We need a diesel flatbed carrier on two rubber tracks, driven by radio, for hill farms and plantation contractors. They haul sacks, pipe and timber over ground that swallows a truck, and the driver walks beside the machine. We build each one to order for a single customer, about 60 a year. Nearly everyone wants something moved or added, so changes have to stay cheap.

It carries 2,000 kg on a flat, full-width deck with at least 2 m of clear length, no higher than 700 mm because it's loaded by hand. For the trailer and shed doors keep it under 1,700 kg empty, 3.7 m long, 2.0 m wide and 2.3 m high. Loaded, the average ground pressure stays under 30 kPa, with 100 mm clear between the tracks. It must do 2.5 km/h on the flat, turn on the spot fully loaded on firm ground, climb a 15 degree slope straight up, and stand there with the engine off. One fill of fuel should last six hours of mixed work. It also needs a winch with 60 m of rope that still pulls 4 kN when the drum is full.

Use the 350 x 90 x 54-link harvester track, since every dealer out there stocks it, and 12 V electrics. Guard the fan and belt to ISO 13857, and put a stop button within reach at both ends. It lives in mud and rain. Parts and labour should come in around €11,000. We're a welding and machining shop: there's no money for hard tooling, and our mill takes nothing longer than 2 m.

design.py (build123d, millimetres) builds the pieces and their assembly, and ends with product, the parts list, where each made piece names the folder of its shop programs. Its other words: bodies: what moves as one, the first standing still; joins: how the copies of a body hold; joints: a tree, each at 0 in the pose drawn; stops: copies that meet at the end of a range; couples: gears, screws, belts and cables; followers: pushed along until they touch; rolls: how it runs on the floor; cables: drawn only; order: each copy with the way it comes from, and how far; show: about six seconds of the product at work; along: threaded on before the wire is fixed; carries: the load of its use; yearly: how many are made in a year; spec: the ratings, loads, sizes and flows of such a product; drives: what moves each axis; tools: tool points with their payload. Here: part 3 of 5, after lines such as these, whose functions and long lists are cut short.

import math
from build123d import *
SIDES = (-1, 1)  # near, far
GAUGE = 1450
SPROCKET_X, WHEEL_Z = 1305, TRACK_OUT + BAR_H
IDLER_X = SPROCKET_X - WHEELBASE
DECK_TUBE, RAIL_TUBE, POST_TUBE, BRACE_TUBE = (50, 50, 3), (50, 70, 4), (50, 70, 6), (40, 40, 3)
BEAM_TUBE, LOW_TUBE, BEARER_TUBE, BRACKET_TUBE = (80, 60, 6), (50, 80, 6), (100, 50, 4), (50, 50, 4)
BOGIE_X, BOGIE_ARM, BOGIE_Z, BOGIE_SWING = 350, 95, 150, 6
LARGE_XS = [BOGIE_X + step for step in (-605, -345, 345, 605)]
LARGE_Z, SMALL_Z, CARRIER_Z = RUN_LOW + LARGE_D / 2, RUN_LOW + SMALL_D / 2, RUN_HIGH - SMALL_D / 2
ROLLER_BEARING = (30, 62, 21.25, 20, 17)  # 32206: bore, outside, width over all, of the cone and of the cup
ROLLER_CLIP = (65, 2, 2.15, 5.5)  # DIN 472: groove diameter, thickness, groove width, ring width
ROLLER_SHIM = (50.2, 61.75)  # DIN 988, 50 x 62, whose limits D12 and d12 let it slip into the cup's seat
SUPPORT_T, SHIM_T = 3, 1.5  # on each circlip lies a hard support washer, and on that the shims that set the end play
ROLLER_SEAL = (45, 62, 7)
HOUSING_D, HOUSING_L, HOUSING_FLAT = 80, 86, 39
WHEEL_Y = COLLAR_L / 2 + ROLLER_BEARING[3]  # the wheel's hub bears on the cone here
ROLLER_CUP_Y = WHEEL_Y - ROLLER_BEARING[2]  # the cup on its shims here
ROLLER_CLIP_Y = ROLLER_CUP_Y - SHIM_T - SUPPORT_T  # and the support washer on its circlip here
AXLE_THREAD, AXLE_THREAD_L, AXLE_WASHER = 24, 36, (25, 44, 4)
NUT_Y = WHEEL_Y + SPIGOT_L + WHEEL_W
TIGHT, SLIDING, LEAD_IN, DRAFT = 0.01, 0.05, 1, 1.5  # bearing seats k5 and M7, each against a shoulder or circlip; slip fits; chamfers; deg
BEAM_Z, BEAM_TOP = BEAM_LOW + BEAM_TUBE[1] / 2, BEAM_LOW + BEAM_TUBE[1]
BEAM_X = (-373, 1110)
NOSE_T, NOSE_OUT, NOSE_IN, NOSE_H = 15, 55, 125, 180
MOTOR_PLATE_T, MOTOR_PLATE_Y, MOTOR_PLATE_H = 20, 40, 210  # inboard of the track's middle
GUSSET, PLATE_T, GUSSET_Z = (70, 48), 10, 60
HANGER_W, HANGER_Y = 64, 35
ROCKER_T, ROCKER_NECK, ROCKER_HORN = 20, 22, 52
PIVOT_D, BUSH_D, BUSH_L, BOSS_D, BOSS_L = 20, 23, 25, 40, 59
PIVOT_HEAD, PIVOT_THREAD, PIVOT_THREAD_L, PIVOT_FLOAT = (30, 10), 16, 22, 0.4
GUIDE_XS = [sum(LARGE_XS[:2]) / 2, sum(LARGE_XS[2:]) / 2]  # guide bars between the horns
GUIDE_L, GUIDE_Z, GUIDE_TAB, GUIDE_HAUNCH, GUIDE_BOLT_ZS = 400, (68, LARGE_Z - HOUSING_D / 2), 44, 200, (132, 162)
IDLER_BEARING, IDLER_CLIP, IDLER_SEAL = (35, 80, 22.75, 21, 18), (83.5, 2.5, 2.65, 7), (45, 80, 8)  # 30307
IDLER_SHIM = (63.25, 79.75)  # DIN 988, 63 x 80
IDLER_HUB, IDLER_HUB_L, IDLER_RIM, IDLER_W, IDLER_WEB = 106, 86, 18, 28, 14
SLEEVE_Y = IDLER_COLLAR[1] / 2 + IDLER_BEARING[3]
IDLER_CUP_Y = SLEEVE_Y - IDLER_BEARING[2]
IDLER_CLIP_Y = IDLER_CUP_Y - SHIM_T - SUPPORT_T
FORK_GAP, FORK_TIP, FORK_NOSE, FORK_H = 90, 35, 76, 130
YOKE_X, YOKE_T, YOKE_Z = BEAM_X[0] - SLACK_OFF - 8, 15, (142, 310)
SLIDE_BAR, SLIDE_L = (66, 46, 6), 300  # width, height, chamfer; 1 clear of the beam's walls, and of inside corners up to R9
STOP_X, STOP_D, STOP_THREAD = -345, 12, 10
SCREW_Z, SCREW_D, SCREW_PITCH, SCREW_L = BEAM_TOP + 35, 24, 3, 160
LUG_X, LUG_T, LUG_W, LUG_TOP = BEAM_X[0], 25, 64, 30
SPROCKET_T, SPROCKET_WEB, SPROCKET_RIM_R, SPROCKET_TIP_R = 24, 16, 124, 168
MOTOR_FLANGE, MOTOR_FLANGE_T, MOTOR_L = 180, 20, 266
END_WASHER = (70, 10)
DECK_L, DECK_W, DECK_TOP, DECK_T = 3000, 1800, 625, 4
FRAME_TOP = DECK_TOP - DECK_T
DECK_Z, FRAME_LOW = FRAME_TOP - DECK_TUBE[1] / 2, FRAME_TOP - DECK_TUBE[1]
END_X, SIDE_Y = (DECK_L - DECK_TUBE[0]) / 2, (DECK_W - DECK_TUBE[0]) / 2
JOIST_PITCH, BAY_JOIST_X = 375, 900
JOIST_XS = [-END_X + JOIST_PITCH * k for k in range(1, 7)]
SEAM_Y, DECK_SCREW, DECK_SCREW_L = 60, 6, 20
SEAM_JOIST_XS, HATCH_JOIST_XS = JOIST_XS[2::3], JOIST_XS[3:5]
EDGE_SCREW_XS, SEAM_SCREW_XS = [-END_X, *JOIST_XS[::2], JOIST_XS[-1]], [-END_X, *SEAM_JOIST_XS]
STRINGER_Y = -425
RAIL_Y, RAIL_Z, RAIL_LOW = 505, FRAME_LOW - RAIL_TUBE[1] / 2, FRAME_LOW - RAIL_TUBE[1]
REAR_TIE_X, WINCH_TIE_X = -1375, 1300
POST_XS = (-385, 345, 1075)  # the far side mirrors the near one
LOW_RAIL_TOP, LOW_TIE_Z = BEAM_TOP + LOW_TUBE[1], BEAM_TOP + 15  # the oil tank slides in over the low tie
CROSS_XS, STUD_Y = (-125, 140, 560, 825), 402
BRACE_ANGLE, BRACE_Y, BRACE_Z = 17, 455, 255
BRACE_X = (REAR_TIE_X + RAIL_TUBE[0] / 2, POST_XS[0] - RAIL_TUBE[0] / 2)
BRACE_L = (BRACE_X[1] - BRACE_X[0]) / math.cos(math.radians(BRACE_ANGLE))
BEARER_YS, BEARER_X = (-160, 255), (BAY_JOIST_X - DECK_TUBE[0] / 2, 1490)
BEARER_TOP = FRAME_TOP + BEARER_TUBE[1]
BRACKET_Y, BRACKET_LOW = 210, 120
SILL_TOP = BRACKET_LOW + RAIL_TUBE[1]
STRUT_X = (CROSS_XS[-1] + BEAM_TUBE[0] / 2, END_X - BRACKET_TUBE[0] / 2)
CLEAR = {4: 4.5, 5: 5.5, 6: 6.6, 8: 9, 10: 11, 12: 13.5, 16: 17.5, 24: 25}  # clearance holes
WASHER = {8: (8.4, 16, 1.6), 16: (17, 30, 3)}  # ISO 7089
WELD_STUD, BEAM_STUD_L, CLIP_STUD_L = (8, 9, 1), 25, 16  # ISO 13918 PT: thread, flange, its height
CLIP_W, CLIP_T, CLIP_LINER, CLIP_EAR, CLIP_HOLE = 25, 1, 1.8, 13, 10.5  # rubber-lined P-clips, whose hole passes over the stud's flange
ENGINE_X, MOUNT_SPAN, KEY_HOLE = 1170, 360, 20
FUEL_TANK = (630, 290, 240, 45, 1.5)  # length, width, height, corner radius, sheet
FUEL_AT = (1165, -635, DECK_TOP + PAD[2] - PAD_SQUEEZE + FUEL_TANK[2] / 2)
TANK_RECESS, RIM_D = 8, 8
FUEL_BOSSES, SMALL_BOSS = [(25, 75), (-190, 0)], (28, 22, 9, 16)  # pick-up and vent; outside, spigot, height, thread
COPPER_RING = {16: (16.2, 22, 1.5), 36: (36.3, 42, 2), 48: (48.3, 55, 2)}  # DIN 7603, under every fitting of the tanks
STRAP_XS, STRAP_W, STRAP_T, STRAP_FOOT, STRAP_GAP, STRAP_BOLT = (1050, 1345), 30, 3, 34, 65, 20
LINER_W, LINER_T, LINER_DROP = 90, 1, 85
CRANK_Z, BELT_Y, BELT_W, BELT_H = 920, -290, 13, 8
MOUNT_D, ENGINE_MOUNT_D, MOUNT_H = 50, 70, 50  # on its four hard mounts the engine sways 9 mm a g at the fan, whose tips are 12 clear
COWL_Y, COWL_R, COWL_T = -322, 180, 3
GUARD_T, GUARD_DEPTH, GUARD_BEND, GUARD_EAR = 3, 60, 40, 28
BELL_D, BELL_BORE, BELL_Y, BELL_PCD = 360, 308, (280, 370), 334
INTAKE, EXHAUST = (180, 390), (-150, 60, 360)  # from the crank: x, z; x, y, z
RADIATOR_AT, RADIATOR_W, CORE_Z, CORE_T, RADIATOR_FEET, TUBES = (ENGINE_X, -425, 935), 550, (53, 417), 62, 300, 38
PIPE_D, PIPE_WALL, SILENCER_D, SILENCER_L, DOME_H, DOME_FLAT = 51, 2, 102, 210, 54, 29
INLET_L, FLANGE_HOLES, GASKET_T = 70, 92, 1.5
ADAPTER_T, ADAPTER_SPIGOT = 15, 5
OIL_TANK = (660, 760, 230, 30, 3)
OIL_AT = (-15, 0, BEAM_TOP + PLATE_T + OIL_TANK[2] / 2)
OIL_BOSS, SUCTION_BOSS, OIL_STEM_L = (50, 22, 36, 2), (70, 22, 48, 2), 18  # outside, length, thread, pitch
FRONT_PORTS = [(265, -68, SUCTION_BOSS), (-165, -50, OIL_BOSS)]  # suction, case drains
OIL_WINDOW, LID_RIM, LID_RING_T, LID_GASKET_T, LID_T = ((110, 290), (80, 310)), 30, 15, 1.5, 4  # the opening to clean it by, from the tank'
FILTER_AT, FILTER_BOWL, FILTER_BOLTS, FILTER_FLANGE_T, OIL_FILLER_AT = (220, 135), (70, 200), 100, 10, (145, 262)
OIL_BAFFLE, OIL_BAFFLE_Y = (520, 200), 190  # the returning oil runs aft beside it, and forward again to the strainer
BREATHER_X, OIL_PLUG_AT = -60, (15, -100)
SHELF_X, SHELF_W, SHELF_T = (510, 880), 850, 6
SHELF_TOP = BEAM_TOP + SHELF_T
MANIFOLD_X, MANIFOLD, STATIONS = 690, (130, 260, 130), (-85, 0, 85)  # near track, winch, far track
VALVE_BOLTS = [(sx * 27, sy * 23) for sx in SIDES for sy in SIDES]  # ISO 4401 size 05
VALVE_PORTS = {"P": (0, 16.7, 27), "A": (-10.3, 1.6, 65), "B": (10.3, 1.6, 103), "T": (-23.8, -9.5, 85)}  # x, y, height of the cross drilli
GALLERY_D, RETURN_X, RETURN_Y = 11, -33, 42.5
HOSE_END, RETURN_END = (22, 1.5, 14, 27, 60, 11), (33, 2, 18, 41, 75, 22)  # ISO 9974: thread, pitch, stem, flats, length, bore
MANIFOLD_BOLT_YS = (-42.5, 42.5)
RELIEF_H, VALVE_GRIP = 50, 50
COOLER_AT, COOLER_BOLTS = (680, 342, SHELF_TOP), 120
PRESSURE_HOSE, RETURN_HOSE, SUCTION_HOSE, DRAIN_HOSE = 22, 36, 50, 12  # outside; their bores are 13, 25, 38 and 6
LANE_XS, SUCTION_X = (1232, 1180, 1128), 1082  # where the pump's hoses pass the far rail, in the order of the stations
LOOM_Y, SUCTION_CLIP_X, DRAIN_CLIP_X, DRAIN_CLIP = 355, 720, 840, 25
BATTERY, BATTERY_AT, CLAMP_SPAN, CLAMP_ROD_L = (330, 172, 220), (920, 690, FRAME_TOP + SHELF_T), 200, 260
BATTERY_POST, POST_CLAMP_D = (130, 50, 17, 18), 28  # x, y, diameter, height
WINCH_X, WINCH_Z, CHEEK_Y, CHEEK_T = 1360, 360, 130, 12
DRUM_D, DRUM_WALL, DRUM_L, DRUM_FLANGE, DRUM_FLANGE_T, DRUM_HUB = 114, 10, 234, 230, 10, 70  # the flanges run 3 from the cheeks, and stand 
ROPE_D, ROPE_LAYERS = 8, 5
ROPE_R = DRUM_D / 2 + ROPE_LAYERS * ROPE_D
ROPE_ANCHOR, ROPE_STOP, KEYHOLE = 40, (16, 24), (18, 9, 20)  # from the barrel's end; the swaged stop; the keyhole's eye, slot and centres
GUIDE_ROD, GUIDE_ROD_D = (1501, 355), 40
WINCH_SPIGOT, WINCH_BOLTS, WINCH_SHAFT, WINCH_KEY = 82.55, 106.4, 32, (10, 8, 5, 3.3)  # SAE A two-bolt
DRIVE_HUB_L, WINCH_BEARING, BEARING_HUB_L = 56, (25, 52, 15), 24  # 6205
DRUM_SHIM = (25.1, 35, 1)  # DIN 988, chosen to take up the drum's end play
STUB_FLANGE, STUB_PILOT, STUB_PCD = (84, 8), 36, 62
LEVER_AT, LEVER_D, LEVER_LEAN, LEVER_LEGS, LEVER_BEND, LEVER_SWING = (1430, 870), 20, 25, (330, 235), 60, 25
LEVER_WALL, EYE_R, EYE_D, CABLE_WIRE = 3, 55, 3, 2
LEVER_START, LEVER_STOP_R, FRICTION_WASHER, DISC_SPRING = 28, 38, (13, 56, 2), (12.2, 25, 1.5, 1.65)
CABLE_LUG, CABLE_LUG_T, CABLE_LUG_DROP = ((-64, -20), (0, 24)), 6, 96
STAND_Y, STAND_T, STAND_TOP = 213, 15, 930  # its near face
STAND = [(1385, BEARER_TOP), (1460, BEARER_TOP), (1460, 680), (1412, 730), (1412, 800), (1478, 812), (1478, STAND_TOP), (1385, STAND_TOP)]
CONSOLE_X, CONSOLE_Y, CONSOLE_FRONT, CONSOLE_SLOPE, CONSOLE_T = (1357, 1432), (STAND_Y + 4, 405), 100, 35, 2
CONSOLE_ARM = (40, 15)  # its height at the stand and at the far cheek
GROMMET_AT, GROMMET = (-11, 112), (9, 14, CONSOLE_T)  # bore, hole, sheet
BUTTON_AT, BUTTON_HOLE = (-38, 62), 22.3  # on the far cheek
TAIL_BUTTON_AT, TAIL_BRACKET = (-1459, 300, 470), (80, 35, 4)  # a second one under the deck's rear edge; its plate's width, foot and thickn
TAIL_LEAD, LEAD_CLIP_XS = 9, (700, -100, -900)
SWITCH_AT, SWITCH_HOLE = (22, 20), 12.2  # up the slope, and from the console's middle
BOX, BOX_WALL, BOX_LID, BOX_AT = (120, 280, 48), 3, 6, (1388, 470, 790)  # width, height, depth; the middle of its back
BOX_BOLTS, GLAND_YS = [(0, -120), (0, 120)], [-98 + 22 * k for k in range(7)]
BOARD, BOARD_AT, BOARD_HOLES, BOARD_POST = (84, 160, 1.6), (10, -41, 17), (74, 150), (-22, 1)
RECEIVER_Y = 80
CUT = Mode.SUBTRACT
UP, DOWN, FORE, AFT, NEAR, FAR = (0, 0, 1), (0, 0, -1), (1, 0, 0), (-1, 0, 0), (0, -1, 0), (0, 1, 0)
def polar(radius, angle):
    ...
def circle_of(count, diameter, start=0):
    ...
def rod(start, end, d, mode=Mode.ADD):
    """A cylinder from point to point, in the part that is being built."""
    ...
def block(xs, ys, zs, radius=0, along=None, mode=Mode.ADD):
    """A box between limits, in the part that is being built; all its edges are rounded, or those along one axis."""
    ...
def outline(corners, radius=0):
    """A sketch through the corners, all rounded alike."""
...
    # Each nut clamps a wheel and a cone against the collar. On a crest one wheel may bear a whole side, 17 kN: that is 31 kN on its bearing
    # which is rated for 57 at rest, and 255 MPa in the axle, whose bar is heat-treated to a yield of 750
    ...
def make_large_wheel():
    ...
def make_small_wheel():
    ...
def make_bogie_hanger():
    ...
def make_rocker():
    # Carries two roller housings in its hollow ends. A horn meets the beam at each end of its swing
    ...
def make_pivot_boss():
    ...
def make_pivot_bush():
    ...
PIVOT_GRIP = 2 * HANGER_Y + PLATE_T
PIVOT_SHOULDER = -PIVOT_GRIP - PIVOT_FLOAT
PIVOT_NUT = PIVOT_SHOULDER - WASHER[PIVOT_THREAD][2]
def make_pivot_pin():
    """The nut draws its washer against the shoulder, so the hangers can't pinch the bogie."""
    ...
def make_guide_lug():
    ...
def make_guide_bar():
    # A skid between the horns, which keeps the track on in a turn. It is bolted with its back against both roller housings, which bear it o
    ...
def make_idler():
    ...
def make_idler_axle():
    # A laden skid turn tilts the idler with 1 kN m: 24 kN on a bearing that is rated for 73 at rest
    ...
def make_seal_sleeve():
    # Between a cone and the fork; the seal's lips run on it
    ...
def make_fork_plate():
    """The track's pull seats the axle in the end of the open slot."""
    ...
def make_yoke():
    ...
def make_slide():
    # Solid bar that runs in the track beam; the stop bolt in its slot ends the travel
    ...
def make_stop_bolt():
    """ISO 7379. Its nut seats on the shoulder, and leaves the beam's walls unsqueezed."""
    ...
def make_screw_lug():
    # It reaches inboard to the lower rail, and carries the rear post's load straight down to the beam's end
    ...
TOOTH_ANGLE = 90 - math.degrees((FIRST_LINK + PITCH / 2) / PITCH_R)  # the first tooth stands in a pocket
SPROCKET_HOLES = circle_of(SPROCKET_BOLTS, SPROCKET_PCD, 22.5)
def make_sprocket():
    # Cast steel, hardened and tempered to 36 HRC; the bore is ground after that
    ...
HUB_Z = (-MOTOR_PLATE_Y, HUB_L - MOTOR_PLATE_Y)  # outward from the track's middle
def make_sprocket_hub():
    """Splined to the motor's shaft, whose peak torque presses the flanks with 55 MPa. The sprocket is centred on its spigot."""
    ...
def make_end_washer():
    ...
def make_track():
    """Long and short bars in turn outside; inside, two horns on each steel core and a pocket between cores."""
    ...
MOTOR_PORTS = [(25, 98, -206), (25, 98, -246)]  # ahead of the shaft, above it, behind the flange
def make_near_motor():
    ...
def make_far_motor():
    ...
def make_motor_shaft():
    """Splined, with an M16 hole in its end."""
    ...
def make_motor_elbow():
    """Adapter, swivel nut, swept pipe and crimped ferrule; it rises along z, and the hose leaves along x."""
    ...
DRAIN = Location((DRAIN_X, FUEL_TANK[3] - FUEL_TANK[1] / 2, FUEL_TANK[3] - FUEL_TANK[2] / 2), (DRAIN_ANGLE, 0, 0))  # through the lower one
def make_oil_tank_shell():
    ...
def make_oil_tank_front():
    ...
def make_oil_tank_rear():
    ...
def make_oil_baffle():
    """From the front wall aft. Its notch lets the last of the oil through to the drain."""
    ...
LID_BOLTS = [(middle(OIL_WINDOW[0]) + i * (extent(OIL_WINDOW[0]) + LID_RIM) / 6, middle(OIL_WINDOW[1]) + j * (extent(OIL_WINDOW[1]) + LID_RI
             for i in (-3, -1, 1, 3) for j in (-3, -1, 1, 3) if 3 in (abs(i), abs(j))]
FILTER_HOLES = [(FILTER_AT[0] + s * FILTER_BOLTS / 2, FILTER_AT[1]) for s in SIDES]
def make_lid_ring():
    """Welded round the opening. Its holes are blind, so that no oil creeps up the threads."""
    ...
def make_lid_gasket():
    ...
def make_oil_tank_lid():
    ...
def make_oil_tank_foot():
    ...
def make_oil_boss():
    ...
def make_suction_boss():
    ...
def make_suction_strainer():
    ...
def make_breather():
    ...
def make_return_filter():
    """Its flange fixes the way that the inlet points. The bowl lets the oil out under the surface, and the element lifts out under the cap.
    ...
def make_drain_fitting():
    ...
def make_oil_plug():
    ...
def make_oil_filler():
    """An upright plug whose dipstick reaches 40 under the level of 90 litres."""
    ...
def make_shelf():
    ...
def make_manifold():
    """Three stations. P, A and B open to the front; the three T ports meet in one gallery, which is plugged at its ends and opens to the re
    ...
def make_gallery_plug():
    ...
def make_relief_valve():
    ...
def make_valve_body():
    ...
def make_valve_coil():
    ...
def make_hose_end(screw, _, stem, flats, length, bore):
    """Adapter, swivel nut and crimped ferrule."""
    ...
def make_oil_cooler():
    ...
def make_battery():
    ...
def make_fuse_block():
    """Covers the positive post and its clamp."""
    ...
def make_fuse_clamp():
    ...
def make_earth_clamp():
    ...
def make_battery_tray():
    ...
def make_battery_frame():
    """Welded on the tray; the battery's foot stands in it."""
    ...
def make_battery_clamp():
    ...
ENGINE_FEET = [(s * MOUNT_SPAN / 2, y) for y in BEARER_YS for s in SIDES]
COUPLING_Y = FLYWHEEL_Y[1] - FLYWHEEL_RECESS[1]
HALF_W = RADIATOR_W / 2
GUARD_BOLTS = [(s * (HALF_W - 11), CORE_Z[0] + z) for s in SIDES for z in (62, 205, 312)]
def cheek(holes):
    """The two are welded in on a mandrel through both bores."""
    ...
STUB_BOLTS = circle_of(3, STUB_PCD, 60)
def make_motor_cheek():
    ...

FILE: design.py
def make_stub_cheek():
    return cheek([(0, 0, STUB_PILOT)] + [(x, y, 8) for x, y in STUB_BOLTS])


GUIDE_ROD_L = 2 * (CHEEK_Y + CHEEK_T + 4)


def make_guide_rod():
    with BuildPart() as guide:
        Cylinder(GUIDE_ROD_D / 2, GUIDE_ROD_L)
    return guide.part


def make_drum_barrel():
    with BuildPart() as barrel:
        add(round_tube(DRUM_D, DRUM_WALL, DRUM_L))
        with BuildSketch(Plane.YZ):  # the rope's stop goes in through the eye, and the pull draws it under the slot
            with Locations((0, ROPE_ANCHOR)):
                SlotCenterToCenter(KEYHOLE[2], KEYHOLE[1])
            with Locations((-KEYHOLE[2] / 2, ROPE_ANCHOR)):
                Circle(KEYHOLE[0] / 2)
        extrude(amount=DRUM_D, mode=CUT)
    return barrel.part


def make_drum_flange():
    return plate(disc(DRUM_FLANGE), DRUM_FLANGE_T, [(0, 0, DRUM_HUB + 0.2)])


HUB_END = DRUM_L / 2 + DRUM_FLANGE_T  # each hub is flush with its flange, and welded to it from inside


# The drum's hubs
def make_drive_hub():
    bore, outer = (WINCH_SHAFT + SLIDING) / 2, DRUM_HUB / 2
    with BuildPart() as hub:
        add(turned([(bore, -DRIVE_HUB_L), (outer, -DRIVE_HUB_L), (outer, -LEAD_IN), (outer - LEAD_IN, 0), (bore + LEAD_IN, 0), (bore, -LEAD_IN)]))
        block((0, WINCH_SHAFT / 2 + WINCH_KEY[3]), span(WINCH_KEY[0]), span(4 * DRIVE_HUB_L), mode=CUT)
    return hub.part


def make_bearing_hub():
    seat, outer, width = (WINCH_BEARING[1] - TIGHT) / 2, DRUM_HUB / 2, WINCH_BEARING[2]
    return turned([(seat - 3, -BEARING_HUB_L), (outer, -BEARING_HUB_L), (outer, -LEAD_IN), (outer - LEAD_IN, 0), (seat + 0.5, 0), (seat, -0.5), (seat, -width), (seat - 3, -width)])


STUB_SHOULDER = HUB_END - CHEEK_Y - CHEEK_T
SHIM_SEAT = STUB_SHOULDER + DRUM_SHIM[2]
STUB = [(STUB_FLANGE[0] / 2, 0), ((STUB_PILOT - SLIDING) / 2, 0), ((STUB_PILOT - SLIDING) / 2, SHIM_SEAT + 1), (STUB_PILOT / 2 - 1, SHIM_SEAT), ((WINCH_BEARING[0] + TIGHT) / 2, SHIM_SEAT),
        ((WINCH_BEARING[0] + TIGHT) / 2, STUB_SHOULDER - WINCH_BEARING[2]), (WINCH_BEARING[0] / 2 - LEAD_IN, STUB_SHOULDER - WINCH_BEARING[2] - LEAD_IN)]


def make_stub_axle():
    with BuildPart() as stub:
        add(turned([(0, STUB_FLANGE[1]), (STUB_FLANGE[0] / 2, STUB_FLANGE[1]), *STUB, (0, STUB[-1][1])]))
        with Locations(*STUB_BOLTS):
            Hole(CLEAR[8] / 2)
    return stub.part


def make_rope():
    """Five layers on the barrel; its inner end passes through the keyhole to a swaged stop."""
    turns = DRUM_L // ROPE_D
    lay = (DRUM_L - 1) / turns
    with BuildPart() as rope:
        with BuildSketch(Plane.XZ):
            with BuildLine():
                Polyline((ROPE_R - 3, -turns * lay / 2), (DRUM_D / 2, -turns * lay / 2), (DRUM_D / 2, turns * lay / 2), (ROPE_R - 3, turns * lay / 2))
                for k in range(turns):
                    z = (k - turns / 2) * lay
                    ThreePointArc((ROPE_R - 3, z), (ROPE_R, z + lay / 2), (ROPE_R - 3, z + lay))
            make_face()
        revolve(axis=Axis.Z)
        y, z = KEYHOLE[2] / 2, ROPE_ANCHOR - DRUM_L / 2
        seat = math.sqrt((DRUM_D / 2 - DRUM_WALL) ** 2 - (y + ROPE_STOP[0] / 2) ** 2)
        rod((DRUM_D / 2 + ROPE_D, y, z), (seat, y, z), ROPE_D)
        rod((seat, y, z), (seat - ROPE_STOP[1], y, z), ROPE_STOP[0])
    return rope.part


def make_hook():
    """Hangs from its eye at the origin."""
    with BuildPart() as hook:
        with BuildSketch(Plane.YZ) as side:
            with Locations((0, -16)):
                Circle(16)
            SlotCenterPoint((-8, -48), (0, -30), 17)
            SlotArc(Edge.make_circle(24, Plane((2, -84, 0)), start_angle=125, end_angle=390), 18)
            with Locations((0, -15)):
                Circle(7.5, mode=CUT)
        extrude(amount=7, both=True)
    return hook.part


WINCH_PORTS = [(-82, 0, z) for z in (70, 105)]


def make_winch_motor():
    """z = 0 is the flange's face; the ports leave the brake valve to the rear."""
    with BuildPart() as motor:
        with BuildSketch():
            Polygon((-66, -13), (-24, -46), (24, -46), (66, -13), (66, 13), (24, 46), (-24, 46), (-66, 13), align=None)
            fillet(vertices(), 10)
        extrude(amount=14)
        rod((0, 0, 0), (0, 0, -6), WINCH_SPIGOT - SLIDING)
        add(turned([(0, 10), (36, 10), (36, 44), (44, 54), (44, 104), (50, 104), (50, 116), (48, 116), (48, 118), (51, 118), (51, 164), (48, 164), (48, 166), (50, 166), (50, 178), (47, 182), (0, 182)]))
        block((-62, -30), span(54), (55, 120), 4)
        for x, y, z in WINCH_PORTS:
            rod((-40, y, z), (x, y, z), 26)
        for x, y in circle_of(7, 76):
            rod((x, y, 180), (x, y, 188), 13)
        rod((0, 0, 180), (0, 0, 185), 18)
        rod((0, 0, -6), (0, 0, 90), 40.2, CUT)
        for x, y in circle_of(2, WINCH_BOLTS):
            rod((x, y, 0), (x, y, 14), CLEAR[12], CUT)
    return motor.part


def make_winch_shaft():
    shoulder, r = STUB_SHOULDER, WINCH_SHAFT / 2
    end = shoulder - DRIVE_HUB_L + 1
    with BuildPart() as shaft:
        add(turned([(0, 90), (20, 90), (20, shoulder), (r, shoulder), (r, end + 1), (r - 1, end), (0, end)]))
        block((8, r + WINCH_KEY[1] - WINCH_KEY[2]), span(WINCH_KEY[0] - 0.04), (end + 4, end + 49), 4.5, Axis.X)
    return shaft.part


# ---------------------------------------------------------------- hand lever and controls

LEVER_STOP = polar(LEVER_STOP_R, -90)
CABLE_EYE = polar(EYE_R, 180 + LEVER_SWING / 2)  # it rises 24 as the lever goes over
CRANK_FACE = FRICTION_WASHER[2] + PLATE_T
CABLE_LINE = (CABLE_EYE[0], CRANK_FACE + CABLE_WIRE / 2 + 0.2)


def make_lever_stand():
    return plate(outline([(x - LEVER_AT[0], z - LEVER_AT[1]) for x, z in STAND], 2), STAND_T, [(0, 0, 12.3), (*LEVER_STOP, 8)])


def make_lever_crank():
    """The stop screw's head lies in its curved slot; the throttle cable hooks into its eye."""
    with BuildSketch() as shape:
        add(outline([(-64, 4), (-64, -22), (-10, -58), (44, -52), (30, 0), (52, 62), (18, 78), (-4, 26)], 8))
        SlotArc(Edge.make_circle(LEVER_STOP_R, start_angle=-90 + 0.4, end_angle=LEVER_SWING - 90 - 0.4), 13.5, mode=CUT)
    return plate(shape.sketch, PLATE_T, [(0, 0, 12.3), (*CABLE_EYE, EYE_D)])


def make_cable_lug():
    return plate(panel(*CABLE_LUG), CABLE_LUG_T, [(*CABLE_LINE, 6)])


ADJUSTER_L, ADJUSTER_OUT = 24, 12


def make_cable_adjuster():
    """A hollow M6 screw; the sheath sits in its head."""
    with BuildPart() as adjuster:
        rod((0, 0, 0), (0, 0, -ADJUSTER_L), 6)
        hexagon(8, 0, 10)
        rod((0, 0, 2), (0, 0, 10), 5.5, CUT)
        Hole(CABLE_WIRE / 2 + 0.5)
    return adjuster.part


LEVER_FOOT, LEVER_KNEE = polar(LEVER_START, 90 - LEVER_LEAN), polar(LEVER_LEGS[0], 90 - LEVER_LEAN)
LEVER_TIP = (LEVER_KNEE[0], LEVER_KNEE[1] + LEVER_LEGS[1])


def make_lever():
    with BuildPart() as lever:
        with BuildLine() as line:
            FilletPolyline(LEVER_FOOT, LEVER_KNEE, LEVER_TIP, radius=LEVER_BEND)
        with BuildSketch(Plane((*LEVER_FOOT, 0), z_dir=(*LEVER_FOOT, 0))):
            Circle(LEVER_D / 2)
            Circle(LEVER_D / 2 - LEVER_WALL, mode=CUT)
        sweep(path=line.wire())
    return lever.part


def make_lever_grip():
    bore = LEVER_D / 2 - 0.15
    return turned([(bore, -48), (13, -48), (19, -8), (21, 12), (19, 22), (12, 27), (0, 28), (0, 0), (bore, 0)])


def make_disc_spring():
    """Pressed 0.4 from its free height. The friction then holds 22 N m against 5 from the lever's weight and the governor's spring."""
    bore, outer, t, height = DISC_SPRING
    return turned([(outer / 2, 0), (outer / 2, t), (bore / 2, height), (bore / 2, height - t)])


CONSOLE_RISE = extent(CONSOLE_X) * math.tan(math.radians(CONSOLE_SLOPE))
SLOPE = Location((0, 0, CONSOLE_FRONT), (0, CONSOLE_SLOPE, 0))  # the hood's outer face; -x runs up it

def make_console_hood():
    """Front and sloping top in one sheet; the origin is at the foot of its outer face."""
    with BuildPart() as hood:
        with BuildSketch(Plane.XZ):
            with BuildLine() as line:
                FilletPolyline((0, 0), (0, CONSOLE_FRONT), (-extent(CONSOLE_X), CONSOLE_FRONT + CONSOLE_RISE), radius=2 * CONSOLE_T)
                offset(amount=CONSOLE_T, side=Side.LEFT)
            make_face()
        extrude(amount=extent(CONSOLE_Y) / 2 - CONSOLE_T, both=True)
        with Locations(SLOPE * Pos(-SWITCH_AT[0], SWITCH_AT[1], 0)):
            Cylinder(SWITCH_HOLE / 2, 10, mode=CUT)
    return hood.part


def console_side(holes=()):
    depth = extent(CONSOLE_X)
    return plate(outline([(-depth, 0), (0, 0), (0, CONSOLE_FRONT), (-depth, CONSOLE_FRONT + CONSOLE_RISE)], 1), CONSOLE_T, holes)


def make_console_cheek():
    return console_side()


def make_button_cheek():
    return console_side([(*BUTTON_AT, BUTTON_HOLE)])


def make_console_back():
    return plate(panel(span(extent(CONSOLE_Y) - 2 * CONSOLE_T), (0, CONSOLE_FRONT + CONSOLE_RISE - 4), 1), CONSOLE_T, [(*GROMMET_AT, GROMMET[1])])


def make_console_arm():
    """Under the console's front, from the stand to the far cheek."""
    reach, (root, tip) = CONSOLE_Y[1] - STAND_Y - STAND_T, CONSOLE_ARM
    return plate(outline([(0, 0), (0, -root), (reach, -tip), (reach, 0)]), PLATE_T)


def make_grommet(bore, hole, sheet):
    """Pushed in from z > 0 until its tapered barb springs out behind the sheet."""
    r, lip, barb = hole / 2, hole / 2 + 2.5, hole / 2 + 0.7
    return turned([(bore / 2, -3), (r - 0.7, -3), (barb, 0), (r, 0), (r, sheet), (lip, sheet), (lip, sheet + 2), (bore / 2, sheet + 2)])


def make_stop_button():
    return turned([(0, -13), (11, -13), (11, 0), (14.7, 0), (14.7, 11), (9, 11), (9, 20), (20, 20), (20, 29), (16, 36), (9, 39), (0, 39)])


def make_stop_bracket():
    """Hangs from the rear tube; the deck's edge shields the button."""
    w, foot, t = TAIL_BRACKET
    return plate(panel(span(w), (-foot, FRAME_LOW - TAIL_BUTTON_AT[2]), 3), t, [(0, 0, BUTTON_HOLE)])


def make_stop_contacts():
    with BuildPart() as contacts:
        rod((0, 0, -CONSOLE_T), (0, 0, -14), 29)
        block(span(20), span(38), (-47, -14), 2, Axis.Z)
        rod((0, 0, 0), (0, 0, -13.5), 22, CUT)
    return contacts.part


def make_radio_switch():
    with BuildPart() as switch:
        block(span(18), span(30), (-24, -CONSOLE_T), 1.5, Axis.Z)
        rod((0, 0, -CONSOLE_T), (0, 0, 6), 12)
    return switch.part


def make_switch_boot():
    """The switch's nut, with a rubber hood over its dolly."""
    with BuildPart() as boot:
        hexagon(17, 0, 7)
        add(turned([(0, 7), (7, 7), (4, 14), (4, 24), (2.5, 26), (0, 26)]))
        rod((0, 0, 0), (0, 0, 6.5), 12, CUT)
    return boot.part


BOX_STAND_T, BOX_STAND_W, BOX_STAND_BEND = 6, 100, 8
BOX_STAND_TOP, BOX_STAND_FOOT = BOX[1] / 2 - 5, END_X + 10 - BOX_AT[0]


def make_box_stand():
    """Its foot is welded on the front tube; the origin is the middle of the box's back."""
    t, low, reach = BOX_STAND_T, FRAME_TOP - BOX_AT[2], BOX_STAND_FOOT
    with BuildPart() as stand:
        with BuildSketch(Plane.XZ) as side:
            Polygon((-t, low), (reach, low), (reach, low + t), (0, low + t), (0, BOX_STAND_TOP), (-t, BOX_STAND_TOP), align=None)
            fillet(side.vertices().sort_by_distance((0, low + t))[0], BOX_STAND_BEND)
            fillet(side.vertices().sort_by_distance((-t, low))[0], BOX_STAND_BEND + t)
        extrude(amount=BOX_STAND_W / 2, both=True)
        for y, z in BOX_BOLTS:
            rod((-t, y, z), (0, y, z), CLEAR[6], CUT)
    return stand.part


LID_SCREWS = [(sx * (BOX[0] / 2 - 11), sy * (BOX[1] / 2 - 11)) for sx in SIDES for sy in SIDES]
BOARD_SCREWS = [(sx * BOARD_HOLES[0] / 2, sy * BOARD_HOLES[1] / 2) for sx in SIDES for sy in SIDES] + [BOARD_POST]
RECEIVER_SCREWS = [(s * 42, RECEIVER_Y) for s in SIDES]
BOX_BOSSES = [(BOARD_AT[0] + x, BOARD_AT[1] + y) for x, y in BOARD_SCREWS] + RECEIVER_SCREWS
GLAND_Z, GLAND_X, BOX_INSERT_L = BOARD_AT[2] + 8, -BOX[0] / 2 - 20, 15


def make_control_box():
    """Of plastic, to let the radio through. z runs from its back to the lid; the glands are in its near wall."""
    w, h, depth = BOX
    with BuildPart() as box:
        block(span(w), span(h), (0, depth), 20, Axis.Z)
        block(span(w - 2 * BOX_WALL), span(h - 2 * BOX_WALL), (BOX_WALL, depth), 17, Axis.Z, CUT)
        for x, y in LID_SCREWS:
            rod((x, y, 1), (x, y, depth), 12)
            rod((x, y, depth - 14), (x, y, depth), 4, CUT)
        for x, y in BOX_BOSSES:
            rod((x, y, 1), (x, y, BOARD_AT[2]), 7)
            rod((x, y, BOARD_AT[2] - 9), (x, y, BOARD_AT[2]), 3, CUT)
        for x, y in BOX_BOLTS:
            rod((x, y, 1), (x, y, BOX_INSERT_L + 1.5), 14)
            rod((x, y, 0), (x, y, BOX_INSERT_L), 6, CUT)
        for y in GLAND_YS:
            rod((1 - w / 2, y, GLAND_Z), (GLAND_X, y, GLAND_Z), 19)
            rod((5 - w / 2, y, GLAND_Z), (GLAND_X, y, GLAND_Z), 8.5, CUT)
    return box.part


def make_box_lid():
    with BuildPart() as lid:
        block(span(BOX[0]), span(BOX[1]), (0, BOX_LID), 20, Axis.Z)
        fillet(lid.edges().group_by(Axis.Z)[-1], 3)
        with Locations(*LID_SCREWS):
            Hole(CLEAR[4] / 2)
    return lid.part


def make_driver_board():
    # Four fuses, two stop relays in series and six high-side switches for the valve coils
    return plate(panel(span(BOARD[0]), span(BOARD[1]), 3), BOARD[2], [(x, y, 3.2) for x, y in BOARD_SCREWS])


RECEIVER_LEAD = (0, RECEIVER_Y - 30, BOARD_AT[2] + 18)


def make_receiver():
    with BuildPart() as receiver:
        block(span(94), span(24), (0, BOARD[2]), 4, Axis.Z)
        block(span(72), span(60), (0, 28), 4)
        rod((20, 25, 18), (20, 52, 18), 8)  # aerial
        with Locations(*[(x, 0) for x, _ in RECEIVER_SCREWS]):
            Hole(1.7)
    return receiver.part


HANDSET = (165, 66, 22, 44)  # length, width, height of the battery half, whole height


def make_handset_back():
    with BuildPart() as back:
        block(span(HANDSET[0]), span(HANDSET[1]), (0, HANDSET[2]), 9, Axis.Z)
        fillet(back.edges().group_by(Axis.Z)[0], 3)
    return back.part


def make_handset():
    with BuildPart() as handset:
        block(span(HANDSET[0]), span(HANDSET[1]), HANDSET[2:], 9, Axis.Z)
        fillet(handset.edges().group_by(Axis.Z)[-1], 7)
        with Locations((-14, 0, HANDSET[3])):
            with GridLocations(26, 26, 4, 2):
                Cylinder(8, 5)
        rod((58, 0, HANDSET[2]), (58, 0, HANDSET[3] + 6), 24)  # stop
    return handset.part


# ---------------------------------------------------------------- places

def facing(point, way, x_dir=None):
    """A place whose z points along way."""
    return Plane(point, x_dir=x_dir or (FAR if way[0] else FORE), z_dir=way).location


def across(x, y, z):
    """For a tube that lies across the machine."""
    return Location((x, y, z), (0, 0, 90))


def standing(x, y, z):
    """For a tube that stands."""
    return Location((x, y, z), (0, 90, 0))


def on_edge(x, y, z, thickness):
    """For a plate that stands lengthwise, centred on y."""
    return Location((x, y + thickness / 2, z), (90, 0, 0))


def paired(centres, reach, way=1):
    """Two places on each axle, reach from its middle; z points outward, or inward."""
    return [facing((x, y + s * reach, z), (0, way * s, 0)) for x, y, z in centres for s in SIDES]


TRACK_YS = [s * GAUGE / 2 for s in SIDES]
LARGE_ROLLERS = [(x, y, LARGE_Z) for y in TRACK_YS for x in LARGE_XS]
SMALL_ROLLERS = [(BOGIE_X + s * BOGIE_ARM, y, SMALL_Z) for y in TRACK_YS for s in SIDES]
CARRIERS = [(BOGIE_X, y, CARRIER_Z) for y in TRACK_YS]
ROLLERS = LARGE_ROLLERS + SMALL_ROLLERS + CARRIERS
BOGIES = [(BOGIE_X, y, BOGIE_Z) for y in TRACK_YS]
PINS = [facing((x, y - math.copysign(PIVOT_GRIP / 2, y), z), (0, -y, 0)) for x, y, z in BOGIES]
IDLERS = [(IDLER_X, y, WHEEL_Z) for y in TRACK_YS]
GUIDES = [(x, y) for y in TRACK_YS for x in GUIDE_XS]
DRIVES = [facing((SPROCKET_X, s * GAUGE / 2, WHEEL_Z), (0, s, 0), (polar(1, TOOTH_ANGLE)[0], 0, polar(1, TOOTH_ANGLE)[1])) for s in SIDES]
MOTOR_Y = GAUGE / 2 - MOTOR_PLATE_Y - MOTOR_PLATE_T
MOTORS = [facing((SPROCKET_X, s * MOTOR_Y, WHEEL_Z), (0, s, 0), (-s, 0, 0)) for s in SIDES]
ELBOWS = [facing((SPROCKET_X + x, s * (MOTOR_Y + z), WHEEL_Z + y), UP, AFT) for s in SIDES for x, y, z in MOTOR_PORTS]
DECK_HALVES = [Location((DECK_MID_X, 0, FRAME_TOP), (0, 0, turn)) for turn in (180, 0)]
DECK_HOLES = [(x, s * y) for s in SIDES for xs, y in ((EDGE_SCREW_XS, SIDE_Y), (SEAM_SCREW_XS, SEAM_Y)) for x in xs] + HATCH_SCREWS
LOWER_RAIL_ENDS = [facing((middle(POST_XS[::2]) - LOWER_RAIL[1] / 2, s * RAIL_Y, middle((BEAM_TOP, LOW_RAIL_TOP))), AFT) for s in SIDES]
NOSE_X = BEAM_X[1] + NOSE_T
GUSSETS = ([facing((BEAM_X[1], y - PLATE_T / 2, BEAM_TOP), FAR, AFT) for y in TRACK_YS]
           + [facing((NOSE_X, s * MOTOR_Y, WHEEL_Z + level * GUSSET_Z + s * PLATE_T / 2), (0, 0, -s)) for s in SIDES for level in SIDES])

OIL, FUEL, RADIATOR, ENGINE = Pos(OIL_AT), Pos(FUEL_AT), Pos(RADIATOR_AT), Pos(ENGINE_X, 0, CRANK_Z)
LID_RING = OIL * Pos(0, 0, OIL_TANK[2] / 2)
LID_TOP = LID_RING * Pos(0, 0, LID_RING_T + LID_GASKET_T + LID_T)
OIL_PORTS = [OIL * facing((OIL_TANK[0] / 2 + 10, y, z), FORE) for y, z, _ in FRONT_PORTS] + [LID_TOP * Pos(*OIL_FILLER_AT, 10)]
OIL_FITTINGS = [place * Pos(0, 0, COPPER_RING[OIL_BOSS[2]][2]) for place in OIL_PORTS]
SMALL_PORTS = [FUEL * Pos(x, y, FUEL_TANK[2] / 2) for x, y in FUEL_BOSSES] + [FUEL * DRAIN * Pos(0, 0, FUEL_TANK[3]),
               OIL * Pos(BREATHER_X, 0, OIL_TANK[2] / 2), OIL * facing((*OIL_PLUG_AT, -OIL_TANK[2] / 2), DOWN)]
SMALL_FITTINGS = [place * Pos(0, 0, SMALL_BOSS[2] + COPPER_RING[SMALL_BOSS[3]][2]) for place in SMALL_PORTS]
BEAM_STUDS = [(Pos(x, s * STUD_Y, BEAM_TOP), t) for x, t in zip(CROSS_XS, (PLATE_T, PLATE_T, SHELF_T, SHELF_T)) for s in SIDES]  # with what each holds
HANDSET_AT = FUEL * Pos(FUEL_TANK[0] / 2 - HANDSET[0] / 2 + 12, -5, FUEL_TANK[2] / 2 + LINER_T + STRAP_T)
STACKS = [Pos(MANIFOLD_X, y, SHELF_TOP + MANIFOLD[2]) for y in STATIONS]
SHELF_BOLTS = [(MANIFOLD_X, y) for y in MANIFOLD_BOLT_YS] + [(COOLER_AT[0] + s * COOLER_BOLTS / 2, COOLER_AT[1]) for s in SIDES]
WINCH, WINCH_FAR = facing((WINCH_X, 0, WINCH_Z), NEAR), facing((WINCH_X, 0, WINCH_Z), FAR)
WINCH_MOTOR = WINCH * Pos(0, 0, CHEEK_Y + CHEEK_T)
ROPE_BEND = (GUIDE_ROD_D + ROPE_D) / 2 + 0.5
HOOK_AT = (GUIDE_ROD[0] + ROPE_BEND, 0, GUIDE_ROD[1] - 25)
ENGINE_MOUNTS = [Pos(ENGINE_X + x, y, BEARER_TOP) for x, y in ENGINE_FEET]
MOUNTS = [RADIATOR * Pos(s * RADIATOR_FEET / 2, 0, -MOUNT_H) for s in SIDES]
MOUNT_ENDS = (Pos(), facing((0, 0, MOUNT_H), DOWN))
COUPLING, PUMP = ENGINE * facing((0, COUPLING_Y, 0), FAR), ENGINE * facing((0, BELL_Y[1] + ADAPTER_T, 0), FAR)
STACK = ENGINE * Pos(EXHAUST) * Pos(0, 0, GASKET_T)
GUARD = ENGINE * facing((0, COWL_Y + GUARD_T, 0), NEAR)
SILENCER = STACK * Pos(0, 0, PLATE_T + INLET_L + DOME_H)
GUARD_SCREWS = [facing((x, -41, z), NEAR) for x, z in GUARD_BOLTS] + [facing((HALF_W, y, z), FORE) for y, z in ((-22, 75), (32, 130), (-22, 235), (14, 235), (32, 258), (-22, 400))]
PIVOT = facing((LEVER_AT[0], STAND_Y, LEVER_AT[1]), NEAR)
LUG = facing((LEVER_AT[0], STAND_Y, LEVER_AT[1] - CABLE_LUG_DROP + CABLE_LUG_T), DOWN)
ADJUSTER = LUG * Pos(*CABLE_LINE, CABLE_LUG_T + ADJUSTER_OUT)
CONSOLE = Pos(CONSOLE_X[1], middle(CONSOLE_Y), STAND_TOP)
CONSOLE_BACK = facing((CONSOLE_X[0], middle(CONSOLE_Y), STAND_TOP), FORE)
BUTTON = facing((CONSOLE_X[1] + BUTTON_AT[0], CONSOLE_Y[1], STAND_TOP + BUTTON_AT[1]), FAR)
TAIL_BUTTON = facing(TAIL_BUTTON_AT, AFT, NEAR)
TAIL_CONTACTS = TAIL_BUTTON * Pos(0, 0, CONSOLE_T - TAIL_BRACKET[2])
SWITCH = CONSOLE * SLOPE * Pos(-SWITCH_AT[0], SWITCH_AT[1], 0)
CONTROL = facing(BOX_AT, FORE)
CELLS = Location(BATTERY_AT, (0, 0, -90))
POSTS = [CELLS * Pos(BATTERY_POST[0], s * BATTERY_POST[1], BATTERY[2]) for s in (1, -1)]  # plus, minus
HOSE_ENDS = {(k, name): facing((MANIFOLD_X + MANIFOLD[0] / 2, station + VALVE_PORTS[name][1], SHELF_TOP + VALVE_PORTS[name][2]), FORE) for k, station in enumerate(STATIONS) for name in "PAB"}
RETURN_PORT = facing((MANIFOLD_X - MANIFOLD[0] / 2, RETURN_Y, SHELF_TOP + VALVE_PORTS["T"][2]), AFT)


def clip_stud(d, under_hose, normal, ear):
    """The stud of a P-clip and the clip's size, from the point of the face that lies under the hose."""
    return facing(under_hose, normal, ear) * Pos(-clip_axis(d)[0], 0, 0), d


RAIL_FACE = RAIL_Y - RAIL_TUBE[0] / 2
CLIP_STUDS = [*(clip_stud(PRESSURE_HOSE, (x, RAIL_FACE, RAIL_Z), NEAR, FORE) for x in LANE_XS), clip_stud(PRESSURE_HOSE, (WINCH_TIE_X, LOOM_Y, RAIL_LOW), DOWN, FAR),
              clip_stud(SUCTION_HOSE, (SUCTION_X, RAIL_FACE, RAIL_Z), NEAR, AFT), clip_stud(SUCTION_HOSE, (SUCTION_CLIP_X, FRONT_PORTS[0][0], SHELF_TOP), UP, NEAR),
              clip_stud(DRAIN_CLIP, (DRAIN_CLIP_X, FRONT_PORTS[1][0], SHELF_TOP), UP, NEAR), *(clip_stud(TAIL_LEAD, (x, RAIL_FACE, RAIL_Z + 15), NEAR, DOWN) for x in LEAD_CLIP_XS)]
CLIPS = [stud for stud, _ in CLIP_STUDS]


def copies(piece, places):
    return [place * piece for place in places]


if __name__ == "__main__":
    assembly = Compound(children=[
        # chassis and deck
        *copies(make_track_beam(), [Pos(middle(BEAM_X), y, BEAM_Z) for y in TRACK_YS]),  # Track beam
        *copies(make_cross_beam(), [across(x, 0, BEAM_Z) for x in CROSS_XS]),  # Cross beam
        *copies(make_lower_rail(), [Pos(middle(POST_XS[::2]), s * RAIL_Y, middle((BEAM_TOP, LOW_RAIL_TOP))) for s in SIDES]),  # Lower rail
        *copies(make_post(), [standing(x, s * RAIL_Y, middle((LOW_RAIL_TOP, RAIL_LOW))) for s in SIDES for x in POST_XS]),  # Post
        *copies(make_main_rail(), [Pos(0, s * RAIL_Y, RAIL_Z) for s in SIDES]),  # Main rail
        *copies(make_rail_tie(), [across(x, 0, RAIL_Z) for x in (END_X, WINCH_TIE_X, REAR_TIE_X)] + [across(POST_XS[0], 0, LOW_TIE_Z)]),  # Rail tie
        *copies(make_brace(), [Location((BRACE_X[1], s * BRACE_Y, BRACE_Z), (0, BRACE_ANGLE, 0)) * Pos(-BRACE_L / 2, 0, 0) for s in SIDES]),  # Brace
        *copies(make_rail_cap(), [facing((end * MAIN_RAIL[1] / 2, s * RAIL_Y, RAIL_Z), (end, 0, 0)) for s in SIDES for end in SIDES]),  # Rail cap
        *copies(make_side_tube(), [Pos(0, s * SIDE_Y, DECK_Z) for s in SIDES]),  # Side tube
        across(END_X, 0, DECK_Z) * make_end_tube(),  # End tube-1
        across(-END_X, 0, DECK_Z) * make_rear_tube(),  # Rear tube-1
        *copies(make_tube_cap(), paired([(end * END_X, 0, DECK_Z) for end in SIDES], END_TUBE[1] / 2)),  # Tube cap
        *copies(make_lower_cap(), LOWER_RAIL_ENDS),  # Lower cap
        *copies(make_joist(), [across(x, 0, DECK_Z) for x in (*JOIST_XS, BAY_JOIST_X) if x not in SEAM_JOIST_XS + HATCH_JOIST_XS]),  # Joist
        *copies(make_seam_joist(), [across(x, 0, DECK_Z) for x in SEAM_JOIST_XS]),  # Seam joist
        *copies(make_hatch_joist(), [across(x, 0, DECK_Z) for x in HATCH_JOIST_XS]),  # Hatch joist
        Pos(middle((BAY_JOIST_X, END_X)), STRINGER_Y, DECK_Z) * make_stringer(),  # Stringer-1
        *copies(make_bearer(), [Pos(middle(BEARER_X), y, middle((FRAME_TOP, BEARER_TOP))) for y in BEARER_YS]),  # Bearer
        *copies(make_winch_post(), [standing(END_X, s * BRACKET_Y, middle((BRACKET_LOW, RAIL_LOW))) for s in SIDES]),  # Winch post
        *copies(make_winch_strut(), [Pos(middle(STRUT_X), s * BRACKET_Y, BEAM_Z) for s in SIDES]),  # Winch strut
        across(END_X, 0, middle((BRACKET_LOW, SILL_TOP))) * make_winch_sill(),  # Winch sill-1
        DECK_HALVES[0] * make_deck_plate(),  # Deck plate-1
        DECK_HALVES[1] * make_far_deck_plate(),  # Far deck plate-1
        Pos(0, 0, FRAME_TOP) * make_hatch(),  # Hatch-1
        *copies(make_rivet_nut(), [Pos(x, y, FRAME_TOP) for x, y in DECK_HOLES]),  # Rivet nut
        *copies(make_deck_screw(), [Pos(x, y, DECK_TOP) for x, y in DECK_HOLES]),  # Deck screw
        # track frames
        *copies(make_nose_plate(), [facing((BEAM_X[1], TRACK_YS[0], WHEEL_Z), FORE), facing((NOSE_X, TRACK_YS[1], WHEEL_Z), AFT, NEAR)]),  # Nose plate
        *copies(make_motor_plate(), [on_edge(SPROCKET_X, s * (MOTOR_Y + MOTOR_PLATE_T / 2), WHEEL_Z, MOTOR_PLATE_T) for s in SIDES]),  # Motor plate
        *copies(make_gusset(), GUSSETS),  # Gusset
        *copies(make_bogie_hanger(), [on_edge(x, y + s * HANGER_Y, z, PLATE_T) for x, y, z in BOGIES for s in SIDES]),  # Bogie hanger
        *copies(make_screw_lug(), [facing((LUG_X, TRACK_YS[0], SCREW_Z), FORE), facing((LUG_X + LUG_T, TRACK_YS[1], SCREW_Z), AFT, NEAR)]),  # Screw lug
        *copies(make_guide_lug(), [on_edge(x, y - math.copysign(PLATE_T + NOSE_T, y) / 2, 0, NOSE_T) for x, y in GUIDES]),  # Guide lug
        *copies(make_guide_bar(), [on_edge(x, y, 0, PLATE_T) for x, y in GUIDES]),  # Guide bar
        *copies(make_bolt(12, 25), [facing((x, y + math.copysign(PLATE_T / 2, y), z), (0, y, 0)) for x, y in GUIDES for z in GUIDE_BOLT_ZS]),  # Guide bolt
        # rollers
        *copies(make_roller_housing(), [facing(at, FAR if at in CARRIERS else NEAR) for at in ROLLERS]),  # Roller housing
        *copies(make_roller_axle(), [facing(at, NEAR) for at in ROLLERS]),  # Roller axle
        *copies(make_cone(ROLLER_BEARING), paired(ROLLERS, ROLLER_CUP_Y)),  # Roller inner ring
        *copies(make_cup(ROLLER_BEARING), paired(ROLLERS, ROLLER_CUP_Y)),  # Roller outer ring
        *copies(make_circlip(ROLLER_CLIP), paired(ROLLERS, ROLLER_CLIP_Y, -1)),  # Roller circlip
        *copies(make_washer(*ROLLER_SHIM, SUPPORT_T), paired(ROLLERS, ROLLER_CLIP_Y)),  # Roller support washer
        *copies(make_washer(*ROLLER_SHIM, SHIM_T), paired(ROLLERS, ROLLER_CUP_Y, -1)),  # Roller shim
        *copies(make_seal(ROLLER_SEAL), paired(ROLLERS, HOUSING_L / 2 - 0.5, -1)),  # Roller seal
        *copies(make_large_wheel(), paired(LARGE_ROLLERS, WHEEL_Y)),  # Large wheel
        *copies(make_small_wheel(), paired(SMALL_ROLLERS + CARRIERS, WHEEL_Y)),  # Small wheel
        *copies(make_washer(*AXLE_WASHER), paired(ROLLERS, NUT_Y)),  # Axle washer
        *copies(make_locknut(AXLE_THREAD), paired(ROLLERS, NUT_Y + AXLE_WASHER[2]) + paired(IDLERS, FORK_GAP / 2 + PLATE_T)),  # Axle nut
        *copies(make_rocker(), [on_edge(*at, ROCKER_T) for at in BOGIES]),  # Rocker
        *copies(make_pivot_boss(), [facing(at, NEAR) for at in BOGIES]),  # Pivot boss
        *copies(make_pivot_bush(), paired(BOGIES, BOSS_L / 2 - 0.5, -1)),  # Pivot bush
        *copies(make_pivot_pin(), PINS),  # Pivot pin
        *copies(make_washer(*WASHER[PIVOT_THREAD]), [pin * facing((0, 0, PIVOT_SHOULDER), DOWN) for pin in PINS]),  # Pivot washer
        *copies(make_locknut(PIVOT_THREAD), [pin * facing((0, 0, PIVOT_NUT), DOWN) for pin in PINS]),  # Pivot nut
        # idlers and tensioners
        *copies(make_idler(), [facing(at, NEAR) for at in IDLERS]),  # Idler
        *copies(make_idler_axle(), [facing(at, NEAR) for at in IDLERS]),  # Idler axle
        *copies(make_cone(IDLER_BEARING), paired(IDLERS, IDLER_CUP_Y)),  # Idler inner ring
        *copies(make_cup(IDLER_BEARING), paired(IDLERS, IDLER_CUP_Y)),  # Idler outer ring
        *copies(make_circlip(IDLER_CLIP), paired(IDLERS, IDLER_CLIP_Y, -1)),  # Idler circlip
        *copies(make_washer(*IDLER_SHIM, SUPPORT_T), paired(IDLERS, IDLER_CLIP_Y)),  # Idler support washer
        *copies(make_washer(*IDLER_SHIM, SHIM_T), paired(IDLERS, IDLER_CUP_Y, -1)),  # Idler shim
        *copies(make_seal(IDLER_SEAL), paired(IDLERS, IDLER_HUB_L / 2 - 0.5, -1)),  # Idler seal
        *copies(make_seal_sleeve(), paired(IDLERS, SLEEVE_Y)),  # Seal sleeve
        *copies(make_fork_plate(), [on_edge(x, y + s * (FORK_GAP + PLATE_T) / 2, z, PLATE_T) for x, y, z in IDLERS for s in SIDES]),  # Fork plate
        *copies(make_yoke(), [facing((YOKE_X - YOKE_T, y, 0), FORE) for y in TRACK_YS]),  # Yoke
        *copies(make_slide(), [Pos(YOKE_X + SLIDE_L / 2, y, BEAM_Z) for y in TRACK_YS]),  # Slide
        *copies(make_stop_bolt(), [facing((STOP_X, y + math.copysign(BEAM_TUBE[0] / 2, y), BEAM_Z), (0, y, 0)) for y in TRACK_YS]),  # Stop bolt
        *copies(make_locknut(STOP_THREAD), [facing((STOP_X, y - math.copysign(BEAM_TUBE[0] / 2, y), BEAM_Z), (0, -y, 0)) for y in TRACK_YS]),  # Stop nut
        *copies(make_bolt(SCREW_D, SCREW_L), [facing((YOKE_X + SCREW_L, y, SCREW_Z), FORE) for y in TRACK_YS]),  # Tension screw
        *copies(make_nut(SCREW_D, 12), [facing((LUG_X + LUG_T, y, SCREW_Z), FORE) for y in TRACK_YS]),  # Tension locknut
        # track drives
        MOTORS[0] * make_near_motor(),  # Near motor-1
        MOTORS[1] * make_far_motor(),  # Far motor-1
        *copies(make_motor_shaft(), [drive * Pos(0, 0, -MOTOR_PLATE_Y - MOTOR_PLATE_T) for drive in DRIVES]),  # Motor shaft
        *copies(make_bolt(16, 40), [motor * facing((x, y, -MOTOR_FLANGE_T), DOWN) for motor in MOTORS for x, y in MOTOR_BOLTS]),  # Motor bolt
        *copies(make_motor_elbow(), ELBOWS),  # Motor elbow
        *copies(make_sprocket_hub(), DRIVES),  # Sprocket hub

        *copies(make_end_washer(), [drive * Pos(0, 0, HUB_Z[1]) for drive in DRIVES]),  # End washer
        *copies(make_bolt(16, 40), [drive * Pos(0, 0, HUB_Z[1] + END_WASHER[1]) for drive in DRIVES]),  # End bolt
        *copies(make_sprocket(), DRIVES),  # Sprocket
        *copies(make_bolt(12, 40), [drive * Pos(x, y, SPROCKET_T / 2) for drive in DRIVES for x, y in SPROCKET_HOLES]),  # Sprocket bolt
        *copies(make_track(), [Pos(SPROCKET_X, y, WHEEL_Z) for y in TRACK_YS]),  # Track
        # oil tank and valves
        OIL * make_oil_tank_shell(),  # Oil tank shell-1
        OIL * facing((OIL_TANK[0] / 2 - TANK_RECESS - OIL_TANK[4], 0, 0), FORE) * make_oil_tank_front(),  # Oil tank front-1
        OIL * facing((TANK_RECESS - OIL_TANK[0] / 2, 0, 0), FORE) * make_oil_tank_rear(),  # Oil tank rear-1
        *copies(make_oil_tank_foot(), [Pos(x, 0, BEAM_TOP) for x in CROSS_XS[:2]]),  # Oil tank foot
        *copies(make_oil_boss(), OIL_PORTS[1:]),  # Oil boss
        OIL_PORTS[0] * make_suction_boss(),  # Suction boss-1
        OIL * on_edge(OIL_TANK[0] / 2 - TANK_RECESS - OIL_TANK[4], OIL_BAFFLE_Y, OIL_TANK[4] - OIL_TANK[2] / 2, OIL_TANK[4]) * make_oil_baffle(),  # Oil baffle-1
        LID_RING * make_lid_ring(),  # Lid ring-1
        LID_RING * Pos(0, 0, LID_RING_T) * make_lid_gasket(),  # Lid gasket-1
        LID_TOP * Pos(0, 0, -LID_T) * make_oil_tank_lid(),  # Oil tank lid-1
        *copies(make_bolt(6, 12), [LID_TOP * Pos(x, y, 0) for x, y in LID_BOLTS]),  # Lid bolt
        *copies(make_washer(*COPPER_RING[OIL_BOSS[2]]), OIL_PORTS[1:]),  # Oil ring
        OIL_PORTS[0] * make_washer(*COPPER_RING[SUCTION_BOSS[2]]),  # Suction ring-1
        SMALL_FITTINGS[3] * make_breather(),  # Breather-1
        OIL_FITTINGS[0] * make_suction_strainer(),  # Suction strainer-1
        LID_TOP * Pos(*FILTER_AT, 0) * make_return_filter(),  # Return filter-1
        *copies(make_bolt(8, 25), [LID_TOP * Pos(x, y, FILTER_FLANGE_T) for x, y in FILTER_HOLES]),  # Filter bolt
        *copies(make_locknut(8), [LID_TOP * facing((x, y, -LID_T), DOWN) for x, y in FILTER_HOLES]),  # Filter nut
        OIL_FITTINGS[1] * make_drain_fitting(),  # Drain fitting-1
        SMALL_FITTINGS[4] * make_oil_plug(),  # Oil plug-1
        OIL_FITTINGS[2] * make_oil_filler(),  # Oil filler-1
        Pos(0, 0, BEAM_TOP) * make_shelf(),  # Shelf-1
        *copies(make_weld_stud(BEAM_STUD_L), [stud for stud, _ in BEAM_STUDS]),  # Beam stud
        *copies(make_washer(*WASHER[8]), [stud * Pos(0, 0, t) for stud, t in BEAM_STUDS]),  # Beam washer
        *copies(make_locknut(8), [stud * Pos(0, 0, t + WASHER[8][2]) for stud, t in BEAM_STUDS]),  # Beam nut
        Pos(MANIFOLD_X, 0, SHELF_TOP) * make_manifold(),  # Manifold-1
        *copies(make_gallery_plug(), paired([(MANIFOLD_X + RETURN_X, 0, SHELF_TOP + VALVE_PORTS["T"][2])], MANIFOLD[1] / 2)),  # Gallery plug
        *copies(make_relief_valve(), STACKS[::2]),  # Relief valve
        STACKS[1] * make_relief_valve(),  # Winch relief-1
        *copies(make_valve_body(), [stack * Pos(0, 0, RELIEF_H) for stack in STACKS]),  # Valve body
        *copies(make_valve_coil(), [stack * facing((end * 57, 0, RELIEF_H + 39), (end, 0, 0)) for stack in STACKS for end in SIDES]),  # Valve coil
        *copies(make_cap_screw(6, 110, 10, 5), [stack * Pos(x, y, RELIEF_H + VALVE_GRIP) for stack in STACKS for x, y in VALVE_BOLTS]),  # Valve screw
        *copies(make_hose_end(*HOSE_END), HOSE_ENDS.values()),  # Hose end
        RETURN_PORT * make_hose_end(*RETURN_END),  # Return end-1
        Pos(COOLER_AT) * make_oil_cooler(),  # Oil cooler-1
        *copies(make_bolt(10, 25), [facing((x, y, BEAM_TOP), DOWN) for x, y in SHELF_BOLTS]),  # Shelf bolt
        *copies(make_weld_stud(CLIP_STUD_L), CLIPS),  # Clip stud
        *copies(make_clip(PRESSURE_HOSE), CLIPS[:4]),  # Hose clip
        *copies(make_clip(SUCTION_HOSE), CLIPS[4:6]),  # Suction clip
        CLIPS[6] * make_clip(DRAIN_CLIP),  # Drain clip-1
        *copies(make_clip(TAIL_LEAD), CLIPS[7:]),  # Lead clip
        *copies(make_washer(*WASHER[8]), [clip * Pos(0, 0, 2 * CLIP_T) for clip in CLIPS]),  # Clip washer
        *copies(make_locknut(8), [clip * Pos(0, 0, 2 * CLIP_T + WASHER[8][2]) for clip in CLIPS]),  # Clip nut
        # battery
        CELLS * Pos(0, 0, -SHELF_T) * make_battery_tray(),  # Battery tray-1
        CELLS * make_battery(),  # Battery-1
        POSTS[0] * make_fuse_block(),  # Fuse block-1
        POSTS[0] * make_fuse_clamp(),  # Fuse clamp-1
        POSTS[1] * make_earth_clamp(),  # Earth clamp-1
        CELLS * Pos(0, 0, BATTERY[2]) * make_battery_clamp(),  # Battery clamp-1
        CELLS * make_battery_frame(),  # Battery frame-1
        *copies(make_stud(8, CLAMP_ROD_L), [CELLS * Pos(0, s * CLAMP_SPAN / 2, (BATTERY[2] + CLAMP_ROD_L) / 2) for s in SIDES]),  # Battery rod
        *copies(make_locknut(8), [CELLS * facing((0, s * CLAMP_SPAN / 2, z), way) for z, way in ((-SHELF_T, DOWN), (BATTERY[2] + SHELF_T, UP)) for s in SIDES]),  # Battery nut
        # winch
        WINCH * Pos(0, 0, CHEEK_Y) * make_motor_cheek(),  # Motor cheek-1
        WINCH * Pos(0, 0, -CHEEK_Y - CHEEK_T) * make_stub_cheek(),  # Stub cheek-1
        facing((GUIDE_ROD[0], 0, GUIDE_ROD[1]), NEAR) * make_guide_rod(),  # Guide rod-1
        WINCH * Pos(0, 0, -DRUM_L / 2) * make_drum_barrel(),  # Drum barrel-1
        *copies(make_drum_flange(), paired([(WINCH_X, 0, WINCH_Z)], DRUM_L / 2)),  # Drum flange
        WINCH * Pos(0, 0, HUB_END) * make_drive_hub(),  # Drive hub-1
        WINCH_FAR * Pos(0, 0, HUB_END) * make_bearing_hub(),  # Bearing hub-1
        WINCH_FAR * Pos(0, 0, HUB_END - WINCH_BEARING[2]) * make_inner_ring(WINCH_BEARING),  # Drum inner ring-1
        WINCH_FAR * Pos(0, 0, HUB_END - WINCH_BEARING[2]) * make_outer_ring(WINCH_BEARING),  # Drum outer ring-1
